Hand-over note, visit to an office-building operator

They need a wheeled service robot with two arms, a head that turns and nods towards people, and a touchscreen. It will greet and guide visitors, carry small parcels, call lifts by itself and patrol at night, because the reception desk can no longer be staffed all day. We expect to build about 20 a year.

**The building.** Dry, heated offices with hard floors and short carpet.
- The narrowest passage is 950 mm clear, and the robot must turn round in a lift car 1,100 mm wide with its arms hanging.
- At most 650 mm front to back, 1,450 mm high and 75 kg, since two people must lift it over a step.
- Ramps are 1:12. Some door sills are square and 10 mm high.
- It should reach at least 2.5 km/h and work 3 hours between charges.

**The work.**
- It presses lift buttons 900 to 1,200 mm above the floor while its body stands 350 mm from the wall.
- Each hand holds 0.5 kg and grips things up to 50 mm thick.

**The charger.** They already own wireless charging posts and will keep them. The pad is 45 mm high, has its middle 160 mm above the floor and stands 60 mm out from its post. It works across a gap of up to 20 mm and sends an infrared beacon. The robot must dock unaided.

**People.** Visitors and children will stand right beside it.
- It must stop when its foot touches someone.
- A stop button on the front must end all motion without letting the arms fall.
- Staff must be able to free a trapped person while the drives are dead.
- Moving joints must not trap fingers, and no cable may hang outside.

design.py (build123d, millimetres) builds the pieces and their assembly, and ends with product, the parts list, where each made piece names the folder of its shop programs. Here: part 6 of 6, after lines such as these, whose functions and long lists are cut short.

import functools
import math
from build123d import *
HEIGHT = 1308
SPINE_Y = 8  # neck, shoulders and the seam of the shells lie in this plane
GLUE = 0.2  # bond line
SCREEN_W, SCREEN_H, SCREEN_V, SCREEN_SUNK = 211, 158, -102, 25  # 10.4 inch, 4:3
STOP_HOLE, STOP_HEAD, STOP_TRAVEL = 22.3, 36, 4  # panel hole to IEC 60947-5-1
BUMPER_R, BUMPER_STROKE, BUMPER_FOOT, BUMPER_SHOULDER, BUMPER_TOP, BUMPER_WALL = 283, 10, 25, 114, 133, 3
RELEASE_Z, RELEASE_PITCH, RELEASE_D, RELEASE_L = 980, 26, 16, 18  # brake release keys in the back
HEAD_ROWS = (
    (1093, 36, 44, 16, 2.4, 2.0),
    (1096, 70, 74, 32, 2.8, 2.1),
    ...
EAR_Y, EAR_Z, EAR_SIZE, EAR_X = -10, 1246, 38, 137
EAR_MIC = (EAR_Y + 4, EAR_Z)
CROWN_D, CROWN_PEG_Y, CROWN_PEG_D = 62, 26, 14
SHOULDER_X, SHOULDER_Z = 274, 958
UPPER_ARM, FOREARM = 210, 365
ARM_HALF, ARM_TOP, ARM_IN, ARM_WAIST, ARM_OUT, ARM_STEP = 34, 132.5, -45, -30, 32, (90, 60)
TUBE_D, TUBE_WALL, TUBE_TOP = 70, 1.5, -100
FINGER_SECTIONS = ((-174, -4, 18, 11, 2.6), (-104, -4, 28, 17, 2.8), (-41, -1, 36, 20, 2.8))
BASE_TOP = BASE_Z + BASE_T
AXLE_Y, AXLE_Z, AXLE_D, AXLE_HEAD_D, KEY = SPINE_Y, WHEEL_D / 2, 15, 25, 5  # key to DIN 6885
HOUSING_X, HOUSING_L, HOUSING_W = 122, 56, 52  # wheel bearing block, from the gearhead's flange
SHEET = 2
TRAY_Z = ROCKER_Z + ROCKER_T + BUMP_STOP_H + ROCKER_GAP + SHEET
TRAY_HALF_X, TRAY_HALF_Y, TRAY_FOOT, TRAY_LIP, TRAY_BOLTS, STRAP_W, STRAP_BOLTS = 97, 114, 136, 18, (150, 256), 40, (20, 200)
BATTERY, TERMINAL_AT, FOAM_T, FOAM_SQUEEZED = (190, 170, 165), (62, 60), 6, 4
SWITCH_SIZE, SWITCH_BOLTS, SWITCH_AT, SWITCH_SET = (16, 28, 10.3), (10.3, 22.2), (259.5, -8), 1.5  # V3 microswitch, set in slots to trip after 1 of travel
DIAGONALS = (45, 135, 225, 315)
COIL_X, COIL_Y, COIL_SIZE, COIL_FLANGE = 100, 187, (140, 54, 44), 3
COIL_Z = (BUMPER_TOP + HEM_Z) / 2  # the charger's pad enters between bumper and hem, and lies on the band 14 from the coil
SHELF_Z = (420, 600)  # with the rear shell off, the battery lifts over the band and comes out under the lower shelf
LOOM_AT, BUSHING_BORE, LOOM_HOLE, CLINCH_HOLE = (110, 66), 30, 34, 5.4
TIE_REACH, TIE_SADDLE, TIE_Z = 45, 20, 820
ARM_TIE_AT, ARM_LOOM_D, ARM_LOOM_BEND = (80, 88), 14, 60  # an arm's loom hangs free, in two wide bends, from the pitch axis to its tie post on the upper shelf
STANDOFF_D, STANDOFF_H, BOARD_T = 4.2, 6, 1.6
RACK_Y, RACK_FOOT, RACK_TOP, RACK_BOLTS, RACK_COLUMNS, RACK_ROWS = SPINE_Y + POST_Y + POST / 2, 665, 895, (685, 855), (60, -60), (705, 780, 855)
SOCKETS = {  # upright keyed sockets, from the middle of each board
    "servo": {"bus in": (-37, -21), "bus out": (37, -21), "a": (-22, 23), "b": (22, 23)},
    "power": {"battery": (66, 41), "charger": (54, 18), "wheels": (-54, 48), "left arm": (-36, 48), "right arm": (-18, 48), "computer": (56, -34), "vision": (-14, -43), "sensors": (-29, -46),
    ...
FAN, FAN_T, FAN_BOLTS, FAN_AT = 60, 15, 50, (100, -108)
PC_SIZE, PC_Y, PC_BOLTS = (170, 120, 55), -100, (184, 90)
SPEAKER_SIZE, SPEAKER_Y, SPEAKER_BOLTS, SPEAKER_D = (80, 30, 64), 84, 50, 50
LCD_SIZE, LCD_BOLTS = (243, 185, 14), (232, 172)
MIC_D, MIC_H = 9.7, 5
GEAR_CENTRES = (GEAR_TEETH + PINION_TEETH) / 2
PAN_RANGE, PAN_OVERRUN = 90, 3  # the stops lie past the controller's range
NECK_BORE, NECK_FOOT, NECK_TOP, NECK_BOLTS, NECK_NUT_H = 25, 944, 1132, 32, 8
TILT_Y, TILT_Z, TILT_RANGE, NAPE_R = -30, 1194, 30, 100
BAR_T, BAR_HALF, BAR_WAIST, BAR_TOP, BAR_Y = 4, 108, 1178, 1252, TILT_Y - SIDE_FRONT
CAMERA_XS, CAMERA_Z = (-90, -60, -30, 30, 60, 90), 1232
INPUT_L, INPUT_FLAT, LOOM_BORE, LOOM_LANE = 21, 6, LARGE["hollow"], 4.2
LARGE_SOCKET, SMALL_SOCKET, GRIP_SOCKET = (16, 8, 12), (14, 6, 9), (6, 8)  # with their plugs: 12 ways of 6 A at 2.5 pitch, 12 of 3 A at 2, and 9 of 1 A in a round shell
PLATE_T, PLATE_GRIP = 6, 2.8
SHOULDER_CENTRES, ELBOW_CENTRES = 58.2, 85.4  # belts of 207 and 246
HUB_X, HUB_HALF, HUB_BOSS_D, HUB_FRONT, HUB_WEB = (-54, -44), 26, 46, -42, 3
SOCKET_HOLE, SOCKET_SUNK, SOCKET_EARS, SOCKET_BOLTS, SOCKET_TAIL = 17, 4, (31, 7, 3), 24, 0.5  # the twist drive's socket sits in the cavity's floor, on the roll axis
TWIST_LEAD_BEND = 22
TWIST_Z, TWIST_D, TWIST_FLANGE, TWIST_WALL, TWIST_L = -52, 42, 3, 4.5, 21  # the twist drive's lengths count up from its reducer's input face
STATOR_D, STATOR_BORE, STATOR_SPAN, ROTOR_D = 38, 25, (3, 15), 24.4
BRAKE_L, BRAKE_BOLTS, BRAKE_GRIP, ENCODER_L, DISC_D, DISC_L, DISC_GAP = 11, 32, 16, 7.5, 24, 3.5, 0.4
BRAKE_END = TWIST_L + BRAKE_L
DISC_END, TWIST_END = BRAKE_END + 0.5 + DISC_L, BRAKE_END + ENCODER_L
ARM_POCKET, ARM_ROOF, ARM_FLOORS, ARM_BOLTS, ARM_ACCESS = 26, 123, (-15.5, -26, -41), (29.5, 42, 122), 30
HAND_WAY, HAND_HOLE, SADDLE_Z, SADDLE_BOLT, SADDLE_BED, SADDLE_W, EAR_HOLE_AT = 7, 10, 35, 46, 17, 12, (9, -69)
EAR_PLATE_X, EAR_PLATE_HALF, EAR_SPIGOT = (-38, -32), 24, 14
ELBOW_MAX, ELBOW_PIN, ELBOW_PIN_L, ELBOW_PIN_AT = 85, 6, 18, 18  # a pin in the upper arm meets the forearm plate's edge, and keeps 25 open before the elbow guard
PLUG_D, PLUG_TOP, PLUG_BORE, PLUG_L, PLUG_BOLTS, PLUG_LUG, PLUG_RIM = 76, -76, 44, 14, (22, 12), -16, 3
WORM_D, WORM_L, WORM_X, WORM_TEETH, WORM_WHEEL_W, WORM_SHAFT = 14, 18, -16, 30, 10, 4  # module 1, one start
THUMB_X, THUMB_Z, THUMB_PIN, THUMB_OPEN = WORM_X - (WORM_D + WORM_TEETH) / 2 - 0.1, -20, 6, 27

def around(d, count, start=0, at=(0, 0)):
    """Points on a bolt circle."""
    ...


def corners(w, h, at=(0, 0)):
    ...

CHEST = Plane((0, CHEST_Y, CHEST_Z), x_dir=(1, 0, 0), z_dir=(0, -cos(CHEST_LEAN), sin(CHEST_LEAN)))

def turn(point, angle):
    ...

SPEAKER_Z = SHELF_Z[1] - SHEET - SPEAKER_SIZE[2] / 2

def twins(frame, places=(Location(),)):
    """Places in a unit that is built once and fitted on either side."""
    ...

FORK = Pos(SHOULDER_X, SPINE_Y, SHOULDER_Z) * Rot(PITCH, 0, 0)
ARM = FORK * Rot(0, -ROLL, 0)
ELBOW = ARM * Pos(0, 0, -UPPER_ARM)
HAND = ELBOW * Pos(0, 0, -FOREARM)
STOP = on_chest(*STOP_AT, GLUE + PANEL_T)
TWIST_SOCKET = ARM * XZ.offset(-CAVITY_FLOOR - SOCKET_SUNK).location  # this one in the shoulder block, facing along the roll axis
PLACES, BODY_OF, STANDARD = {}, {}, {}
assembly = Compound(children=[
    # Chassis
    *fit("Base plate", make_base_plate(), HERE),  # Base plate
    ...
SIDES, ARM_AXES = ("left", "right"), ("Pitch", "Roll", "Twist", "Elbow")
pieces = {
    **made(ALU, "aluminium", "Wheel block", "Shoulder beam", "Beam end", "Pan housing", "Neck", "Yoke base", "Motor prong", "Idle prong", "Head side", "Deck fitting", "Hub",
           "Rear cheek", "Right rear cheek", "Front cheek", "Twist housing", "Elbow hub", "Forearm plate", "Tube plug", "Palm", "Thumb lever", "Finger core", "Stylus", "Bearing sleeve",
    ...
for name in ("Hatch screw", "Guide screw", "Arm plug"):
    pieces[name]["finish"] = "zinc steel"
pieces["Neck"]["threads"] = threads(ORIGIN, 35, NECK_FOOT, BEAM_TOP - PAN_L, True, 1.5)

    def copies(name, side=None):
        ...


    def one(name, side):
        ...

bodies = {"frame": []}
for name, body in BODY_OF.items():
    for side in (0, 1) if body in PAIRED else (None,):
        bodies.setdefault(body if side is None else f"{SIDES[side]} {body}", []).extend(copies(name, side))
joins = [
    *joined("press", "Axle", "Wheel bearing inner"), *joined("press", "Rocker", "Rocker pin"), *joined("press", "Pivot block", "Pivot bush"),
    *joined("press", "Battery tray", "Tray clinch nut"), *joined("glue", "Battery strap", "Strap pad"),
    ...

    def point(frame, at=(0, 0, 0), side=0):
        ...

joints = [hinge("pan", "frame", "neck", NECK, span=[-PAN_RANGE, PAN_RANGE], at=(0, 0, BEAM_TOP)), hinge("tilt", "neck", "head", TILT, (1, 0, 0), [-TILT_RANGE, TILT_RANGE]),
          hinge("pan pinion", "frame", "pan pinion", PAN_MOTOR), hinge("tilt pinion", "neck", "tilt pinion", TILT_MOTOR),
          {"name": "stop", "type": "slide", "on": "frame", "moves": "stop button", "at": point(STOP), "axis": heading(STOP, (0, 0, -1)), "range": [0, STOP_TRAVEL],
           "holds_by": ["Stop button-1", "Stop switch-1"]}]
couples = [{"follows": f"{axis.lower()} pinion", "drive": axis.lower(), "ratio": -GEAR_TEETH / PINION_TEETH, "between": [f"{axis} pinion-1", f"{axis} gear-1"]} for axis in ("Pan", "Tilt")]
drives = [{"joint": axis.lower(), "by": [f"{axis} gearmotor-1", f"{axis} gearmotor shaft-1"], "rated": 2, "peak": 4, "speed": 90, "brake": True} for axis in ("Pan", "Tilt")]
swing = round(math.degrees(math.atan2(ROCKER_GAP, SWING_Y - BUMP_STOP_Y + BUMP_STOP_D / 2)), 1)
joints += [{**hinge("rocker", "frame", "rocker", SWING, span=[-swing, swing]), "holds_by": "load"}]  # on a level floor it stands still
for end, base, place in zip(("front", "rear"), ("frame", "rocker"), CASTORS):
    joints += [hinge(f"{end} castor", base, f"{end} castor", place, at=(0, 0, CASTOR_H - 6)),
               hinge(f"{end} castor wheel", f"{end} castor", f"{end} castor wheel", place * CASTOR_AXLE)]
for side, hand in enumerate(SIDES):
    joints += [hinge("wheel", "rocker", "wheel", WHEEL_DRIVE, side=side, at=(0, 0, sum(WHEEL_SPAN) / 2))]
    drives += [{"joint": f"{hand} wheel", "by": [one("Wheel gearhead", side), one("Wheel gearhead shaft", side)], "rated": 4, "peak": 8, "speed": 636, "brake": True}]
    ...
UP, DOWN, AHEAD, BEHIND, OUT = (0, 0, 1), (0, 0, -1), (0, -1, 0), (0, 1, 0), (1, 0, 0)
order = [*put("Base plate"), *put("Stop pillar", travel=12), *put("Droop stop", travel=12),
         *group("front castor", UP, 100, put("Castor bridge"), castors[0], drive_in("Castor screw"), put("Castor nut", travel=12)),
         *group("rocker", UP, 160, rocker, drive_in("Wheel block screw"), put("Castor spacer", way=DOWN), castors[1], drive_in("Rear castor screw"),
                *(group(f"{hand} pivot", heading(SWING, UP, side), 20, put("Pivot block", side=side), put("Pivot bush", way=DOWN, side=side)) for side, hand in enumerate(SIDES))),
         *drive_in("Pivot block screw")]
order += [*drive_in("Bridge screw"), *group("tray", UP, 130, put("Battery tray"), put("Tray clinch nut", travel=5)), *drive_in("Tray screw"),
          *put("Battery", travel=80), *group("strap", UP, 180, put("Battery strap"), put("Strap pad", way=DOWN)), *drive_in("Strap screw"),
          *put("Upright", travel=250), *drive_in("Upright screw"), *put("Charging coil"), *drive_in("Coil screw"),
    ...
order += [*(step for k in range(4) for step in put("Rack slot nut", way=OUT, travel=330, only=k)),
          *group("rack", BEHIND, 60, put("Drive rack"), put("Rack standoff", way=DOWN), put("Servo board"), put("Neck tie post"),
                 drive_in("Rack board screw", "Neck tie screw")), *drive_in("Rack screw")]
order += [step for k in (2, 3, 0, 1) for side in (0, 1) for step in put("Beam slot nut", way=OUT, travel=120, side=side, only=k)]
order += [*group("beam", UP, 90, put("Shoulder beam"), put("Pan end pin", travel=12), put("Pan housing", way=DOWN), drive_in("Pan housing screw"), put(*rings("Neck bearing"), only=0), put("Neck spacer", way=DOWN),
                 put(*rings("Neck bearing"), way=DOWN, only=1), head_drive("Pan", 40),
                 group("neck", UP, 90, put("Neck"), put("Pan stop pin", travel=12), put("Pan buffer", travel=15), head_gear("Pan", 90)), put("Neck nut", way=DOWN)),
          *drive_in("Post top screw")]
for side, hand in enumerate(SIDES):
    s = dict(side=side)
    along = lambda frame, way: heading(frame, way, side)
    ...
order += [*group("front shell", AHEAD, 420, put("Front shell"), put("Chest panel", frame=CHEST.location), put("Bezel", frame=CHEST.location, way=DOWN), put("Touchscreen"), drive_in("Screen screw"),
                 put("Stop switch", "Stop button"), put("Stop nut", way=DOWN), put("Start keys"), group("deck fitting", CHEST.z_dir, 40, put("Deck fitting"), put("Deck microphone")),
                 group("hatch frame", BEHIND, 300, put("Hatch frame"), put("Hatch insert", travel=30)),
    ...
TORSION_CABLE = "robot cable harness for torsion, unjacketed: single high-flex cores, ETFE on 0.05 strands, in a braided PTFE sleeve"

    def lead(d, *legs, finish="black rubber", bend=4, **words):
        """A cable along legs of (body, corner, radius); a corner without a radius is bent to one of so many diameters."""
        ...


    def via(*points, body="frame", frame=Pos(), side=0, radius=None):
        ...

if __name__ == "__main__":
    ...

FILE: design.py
    def plug(name, socket, rise=34, copy=0):
        """Out of a socket on a board."""
        x, y = SOCKETS[name.split()[-2].lower()][socket]
        return via((x, y, BOARD_T + 4), (x, y, BOARD_T + rise), frame=PLACES[name][copy])

    def into(*args, **words):
        return plug(*args, **words)[::-1]

    def loom_hole(level, side, lane, way=1, run=40):
        """Up or down through a shelf; each cable has its lane round the middle of the hole."""
        x, y = (0, 0) if lane is None else around(BUSHING_BORE - 12, 8)[lane]
        return via(*((LOOM_AT[0] + x, LOOM_AT[1] + y, SHELF_Z[level] + s * way * run) for s in (-1, 1)), side=side)

    def servo(copy, socket, rise=28):
        return plug("Servo board", socket, rise, copy)

    POWER, SENSOR, VISION, RACK_OVER = "Power board", "Sensor board", "Vision board", RACK_TOP + 18
    low, pc_side, pc_z, terminal_z = SHELF_Z[0], PC_SIZE[0] / 2, SHELF_Z[1] + 35, TRAY_Z + BATTERY[2] + 6
    bond = corners(*TRAY_BOLTS)[2]

    cables = [
        lead(7, via((TERMINAL_AT[0] + 18, LOOM_AT[1], terminal_z), (*LOOM_AT, terminal_z), (*LOOM_AT, low + 62)), into(POWER, "battery", 54), finish="red rubber"),
        lead(5, via((60, COIL_Y, COIL_Z), (60, 150, COIL_Z), (106, 110, 250)), loom_hole(0, 0, 2), via((100, 30, low + 55)), into(POWER, "charger", 44)),
        lead(2.5, via((TERMINAL_AT[0] - 10, TERMINAL_AT[1] + 10, terminal_z), (TERMINAL_AT[0] - 10, 120, terminal_z), (45, 150, COIL_Z), (45, COIL_Y, COIL_Z))),
        lead(3, via((bond[0], TERMINAL_AT[1] + 10, terminal_z), (*bond, terminal_z), (*bond, BASE_TOP + SHEET + 5)), finish="green rubber"),
        lead(6, plug(POWER, "wheels", 60), via((-20, -5, low + 68), (10, 35, low + 68)), into("Wheel servo board", "bus in", 60), bend=3.1),
        lead(4, plug(POWER, "sensors"), into(SENSOR, "bus")),
        lead(5, plug(POWER, "computer", 90), loom_hole(1, 0, 6), via((120, -10, 660), (120, -70, pc_z), (pc_side, -70, pc_z))),
        lead(4, plug(POWER, "vision", 110), loom_hole(1, 0, 4, run=30), into(VISION, "power", 22)),
        *(lead(4, plug(VISION, f"computer {k}", rise), via((-x, -10, SHELF_Z[1] + rise + 8), (-x, y, pc_z), (-pc_side, y, pc_z))) for k, (rise, x, y) in enumerate(((34, 122, -75), (26, 116, -65), (34, 110, -55)))),
        lead(5, via((-pc_side, -120, pc_z), (-120, -120, pc_z), (-120, -120, 740)), via((-70, SCREEN_V, -90), (-70, SCREEN_V, -SCREEN_SUNK - LCD_SIZE[2]), frame=CHEST.location)),
        lead(4, via((0, 0, -38), (0, 0, -75), frame=STOP), via((-110, -50, 735)), loom_hole(1, 1, 5, -1), into(POWER, "stop", 90), finish="yellow rubber"),
        lead(3.5, via((0, 0, -14), (0, 0, -70), frame=PLACES["Start keys"][0]), via((-114, -50, 700)), loom_hole(1, 1, 6, -1), into(POWER, "keys", 80)),
        lead(4, via((-1.5 * RELEASE_PITCH, 0, -RELEASE_L), (-1.5 * RELEASE_PITCH, 0, -50), frame=PLACES["Release keys"][0]), via((-75, 55, 880), (-100, 55, 700)), loom_hole(1, 1, 2, -1), into(POWER, "release", 70)),
        lead(2.5, via((0, SPEAKER_Y - SPEAKER_SIZE[1] / 2, SPEAKER_Z), (0, 30, SPEAKER_Z)), into(SENSOR, "speaker", 70)),
        lead(2.5, via((0, 0, MIC_H), (0, 0, 17), frame=PLACES["Deck microphone"][0]), via((-100, -18, 1034), (-100, -18, 760)), loom_hole(1, 1, 7, -1), into(SENSOR, "microphone", 80)),
        lead(2.5, via((0, 0, -10), (0, 0, -32), frame=PLACES["Beacon receiver"][0]), via((60, -200, 260), (0, -195, low - 40), (0, -195, low + 50)), into(SENSOR, "beacon", 44))]
    for k, angle in enumerate(DIAGONALS):
        x, y = turn((200, SWITCH_AT[1] - 8), angle)
        rise = loom_hole(0, x < 0, 1) + via((math.copysign(120, x), -60, low + 70)) if y > 0 else via(*((math.copysign(160, x), -130, low + z) for z in (-140, 55)))
        cables += [lead(2.5, via((*turn((SWITCH_AT[0] - SWITCH_SIZE[0] / 2, SWITCH_AT[1] - 8), angle), BASE_TOP + 2.5), (x, y, BASE_TOP + 2.5), (x, y, 230)), rise, into(SENSOR, f"bumper {k}", 46))]
    for k in (0, 1):
        x = (-1, 1)[k]
        cables += [lead(2.5, via((0, 0, -12), (0, 0, -36), frame=PLACES["Sonar"][k]), via((13 * x, -195, low + 42)), into(SENSOR, f"sonar {k}")),
                   lead(3, via((0, 0, -28), (0, 0, -60), frame=PLACES["Proximity sensor"][k]), into(SENSOR, f"proximity {k}", 50)),
                   lead(2.5, via((0, 0, -10), (0, 0, -28), frame=PLACES["Dock receiver"][k]), via((75 * x, 204, 225), (100 * x, 110, 320)), loom_hole(0, x < 0, 3), via((100 * x, -60, low + 80)),
                        into(SENSOR, f"dock {k}", 56)),
                   lead(3, via((0, 0, -5), (0, 0, -45), frame=PLACES["Strip camera"][k]), via((-80, 20 + 8 * k, low + 100)), loom_hole(1, 1, 3 + k, run=55 + 6 * k),
                        via((-93, -28, SHELF_Z[1] + 55 + 6 * k)), into(VISION, f"strip {k}", 48 + 6 * k))]
    for side, hand in enumerate(SIDES):
        s, lane = dict(side=side), LOOM_LANE
        fork, block, twist_socket, upper = (dict(body=f"{hand} {body}", frame=frame, side=side) for body, frame in (("fork", FORK), ("block", ARM), ("block", TWIST_SOCKET), ("upper arm", ELBOW)))
        fore, over, beside = dict(body=f"{hand} forearm", frame=twins(ELBOW)[side]), ARM_OUT + PLATE_T + SADDLE_BED + 1.9, EAR_PLATE_X[0] - 8
        boards_of = [2 * row + 1 - side for row in range(3)]
        inner, outer = ("a", "b") if side else ("b", "a")

        def to_shoulder(copy, socket, rise, y, z):
            """Down the back of the rack and under its foot to the tie post, up through the chest, and out through the pitch reducer's guard tube in the lane y, z."""
            start, x = servo(copy, socket, rise), ARM_TIE_AT[0] - z
            back, tied = start[1][1][1], SHELF_Z[1] + TIE_REACH - (TIE_SADDLE - ARM_LOOM_D) / 2 + y
            return (start + via((x, back, RACK_FOOT + 20), (x, back, tied), **s) + via((x, SPINE_Y + y, tied), radius=ARM_LOOM_BEND - y, **s)
                    + via((x, SPINE_Y + y, SHOULDER_Z + z), radius=ARM_LOOM_BEND + z, **s) + via((HUB_X[0] - 16, y, z), **fork))

        twist_lead = lead(5, to_shoulder(boards_of[1], outer, 38, lane, 0), via((0, lane / 2, 0), radius=TWIST_LEAD_BEND, **fork), via((0, 0, SMALL_SOCKET[2]), **twist_socket), bought=TORSION_CABLE)
        del twist_lead["through"][-2]  # its last bend is free, and runs on to the plug
        cables += [
            lead(6, via((HOUSING_X - 70, AXLE_Y + 20, AXLE_Z), (HOUSING_X - 70, 66, AXLE_Z), body="rocker", **s), via((119, 66, AXLE_Z), **s), loom_hole(0, side, 0, run=70),
                 into("Wheel servo board", ("b", "a")[side], 60), bend=3.1),
            lead(2.5, via((FAN_AT[0], FAN_AT[1] + FAN / 2, low + 8), (FAN_AT[0], -52, low + 8), (FAN_AT[0], -52, low + 42), **s), into(POWER, f"{hand} fan")),
            lead(6, plug(POWER, f"{hand} arm", 120), loom_hole(1, side, 1, run=48), via((100, 134, 646), **s), into("Servo board", "bus in", (44, 60)[side], boards_of[0])),
            *(lead(6, servo(a, "bus out", 32), servo(b, "bus in", 32)[::-1]) for a, b in zip(boards_of, boards_of[1:])),
            lead(5.5, servo(boards_of[2], outer), via((184, 100, SHOULDER_Z - SHOULDER_CENTRES), (184, SPINE_Y + 21.5 + LARGE_SOCKET[2], SHOULDER_Z - SHOULDER_CENTRES), **s)),
            lead(5.5, to_shoulder(boards_of[2], inner, 42, 0, lane), via((-38.5, 0, lane), (-40, 0, 56), (-52, 64, SHOULDER_CENTRES), (-21.5 - LARGE_SOCKET[2] + 2, 64, SHOULDER_CENTRES), **fork),
                 bend=3.1, bought=TORSION_CABLE),
            twist_lead,
            lead(SOCKET_TAIL, via((0, -SMALL_SOCKET[1] / 2, 1), (0, -5.5, 1), (0, -5.5, 18), (0, TWIST_Z + TWIST_END, 18), **twist_socket)),
            lead(2.5, via(*((-BRAKE_BOLTS / 2, 0, TWIST_Z + z) for z in (STATOR_SPAN[1], BRAKE_END)), **block)),
            lead(5, to_shoulder(boards_of[1], inner, 48, -lane, 0), via((1, -2.4, 0), (0, -2.4, TWIST_Z), **block),
                 via((0, -2.4, ARM_ROOF - 3), (0, -1, ELBOW_CENTRES + 16 + SMALL_SOCKET[2]), **upper), bought=TORSION_CABLE),
            lead(3.5, to_shoulder(0, ("a", "b")[side], 24, 0, -lane), via((0, 2.8, -lane), (0, 2.8, TWIST_Z), **block),
                 via((0, 2.8, ARM_ROOF - 4), (6, 21, 104), (12, 21, 65), (12, 0, SADDLE_Z), (over, 0, SADDLE_Z), (over, 0, -4), **upper),
                 via((beside, 0, 2), (beside, EAR_HOLE_AT[0], -35), (beside, *EAR_HOLE_AT), (-8, *EAR_HOLE_AT), (-8, 0, TUBE_TOP - 40),
                     *((WORM_X, 0, PLUG_L + z - FOREARM) for z in (120, 78 + GRIP_SOCKET[1])), **fore), bend=3.1, bought=TORSION_CABLE)]
    lanes = around(15, 10, 18, (0, SPINE_Y))
    gather = BAR_Y + 20  # the head's leads meet behind the cameras, and pass the tilt axis on their way to the neck
    in_head = [*(via((x, BAR_Y + 5, CAMERA_Z), (x, gather - 2, CAMERA_Z + 1), (x / 8, gather - abs(x) / 15, CAMERA_Z + 4), body="head") for x in CAMERA_XS),
               *(via((EAR_X - 1.5 - MIC_H, *EAR_MIC), (112, *EAR_MIC), (85, gather, EAR_Z + 4), (12, gather, EAR_Z + 4), body="head", side=side) for side in (1, 0)),
               via((0, CROWN_PEG_Y, HEAD_ROWS[-1][0] + GLUE - MIC_H), (0, CROWN_PEG_Y, 1274), (0, gather, 1274), (0, gather, CAMERA_Z), body="head")]
    for k, (start, lane) in enumerate(zip(in_head, (5, 4, 6, 8, 0, 9, 3, 1, 7))):
        x, y = lanes[lane]
        tied = y - SPINE_Y + RACK_Y - TIE_REACH
        cables += [lead(3 if k < 6 else 2.5, start, via((x, y - SPINE_Y + TILT_Y, TILT_Z), (x, y, TILT_Z - 30), (x, y, NECK_TOP), body="neck"), via((x, y, RACK_TOP), (x, tied, TIE_Z + 25), (x, tied, TIE_Z - 25)),
                        into(VISION, f"camera {k}" if k < 6 else f"head {k - 6}", 70))]
    cables += [lead(5, via((0, 0, SMALL_SOCKET[2]), (0, 0, SMALL_SOCKET[2] + 10), body="neck", frame=PLACES["Tilt socket"][0]), via((0, SPINE_Y, TILT_Z - 10), (0, SPINE_Y, NECK_TOP), body="neck"),
                    via((0, SPINE_Y, RACK_OVER), (0, 112, RACK_OVER), (0, 112, 760)), servo(1, "b")[::-1]),
               lead(4, via((GEAR_CENTRES, SPINE_Y + 12, RACK_OVER + 6), (60, 118, RACK_OVER + 6), (60, 118, 770)), servo(1, "a", 34)[::-1])]

    product = {
        "name": "Wheeled service robot with two arms",
        "yearly": 20,
        "pieces": pieces,
        "bodies": bodies,
        "joins": joins,
        "joints": joints,
        "stops": [{"joint": "stop", "at": STOP_TRAVEL, "between": ["Stop button-1", "Stop switch-1"]},
                  {"joint": "rocker", "at": swing, "between": ["Rocker-1", "Droop stop-1"]}, {"joint": "rocker", "at": -swing, "between": ["Bump stop-1", "Battery tray-1"]},
                  *({"joint": "pan", "at": s * (PAN_RANGE + PAN_OVERRUN), "between": ["Pan buffer-1", pin]} for s, pin in zip((-1, 1), copies("Pan end pin"))),
                  *({"joint": "tilt", "at": s * TILT_RANGE, "between": ["Tilt buffer-1", "Idle prong-1"]} for s in (-1, 1)),
                  *({"joint": f"{hand} elbow", "at": ELBOW_MAX, "between": [one("Elbow stop pin", side), one("Forearm plate", side)]} for side, hand in enumerate(SIDES))],
        "couples": couples,
        "drives": drives,
        "tools": [{"on": one("Finger", side), "at": point(HAND, (-4, 0, FINGER_SECTIONS[0][0] + 20), side), "payload_kg": 0.5} for side in (0, 1)],
        "rolls": {"along": list(AHEAD), "wheels": [["left wheel", "Tyre-1"], ["right wheel", "Tyre-2"], ["front castor wheel", "Front castor wheel-1"], ["rear castor wheel", "Rear castor wheel-1"]]},
        "cables": cables,
        "order": order,
        "show": [{"move": {"roll": 350, "pan": -35, "right pitch": 25, "right roll": 45, "right twist": 40, "right elbow": 80}, "seconds": 2},
                 {"move": {"pan": 30, "tilt": 15, "left pitch": 60, "left twist": 15, "left elbow": 45, "left thumb": THUMB_OPEN, "right thumb": THUMB_OPEN}, "seconds": 1.5},
                 {"move": {"left pitch": 80, "left roll": 10, "left elbow": 20, "left thumb": 0, "right thumb": 0}, "seconds": 1},
                 {"move": {"roll": 0, "pan": 0, "tilt": 0, **{f"{hand} {axis}": 0 for hand in SIDES for axis in ("pitch", "roll", "twist", "elbow")}}, "seconds": 2}],
        "spec": {"grams": 65500, "size": [None, 2 * BUMPER_R, HEIGHT], "volts": 24, "watts": 160, "run_hours": 3},
    }
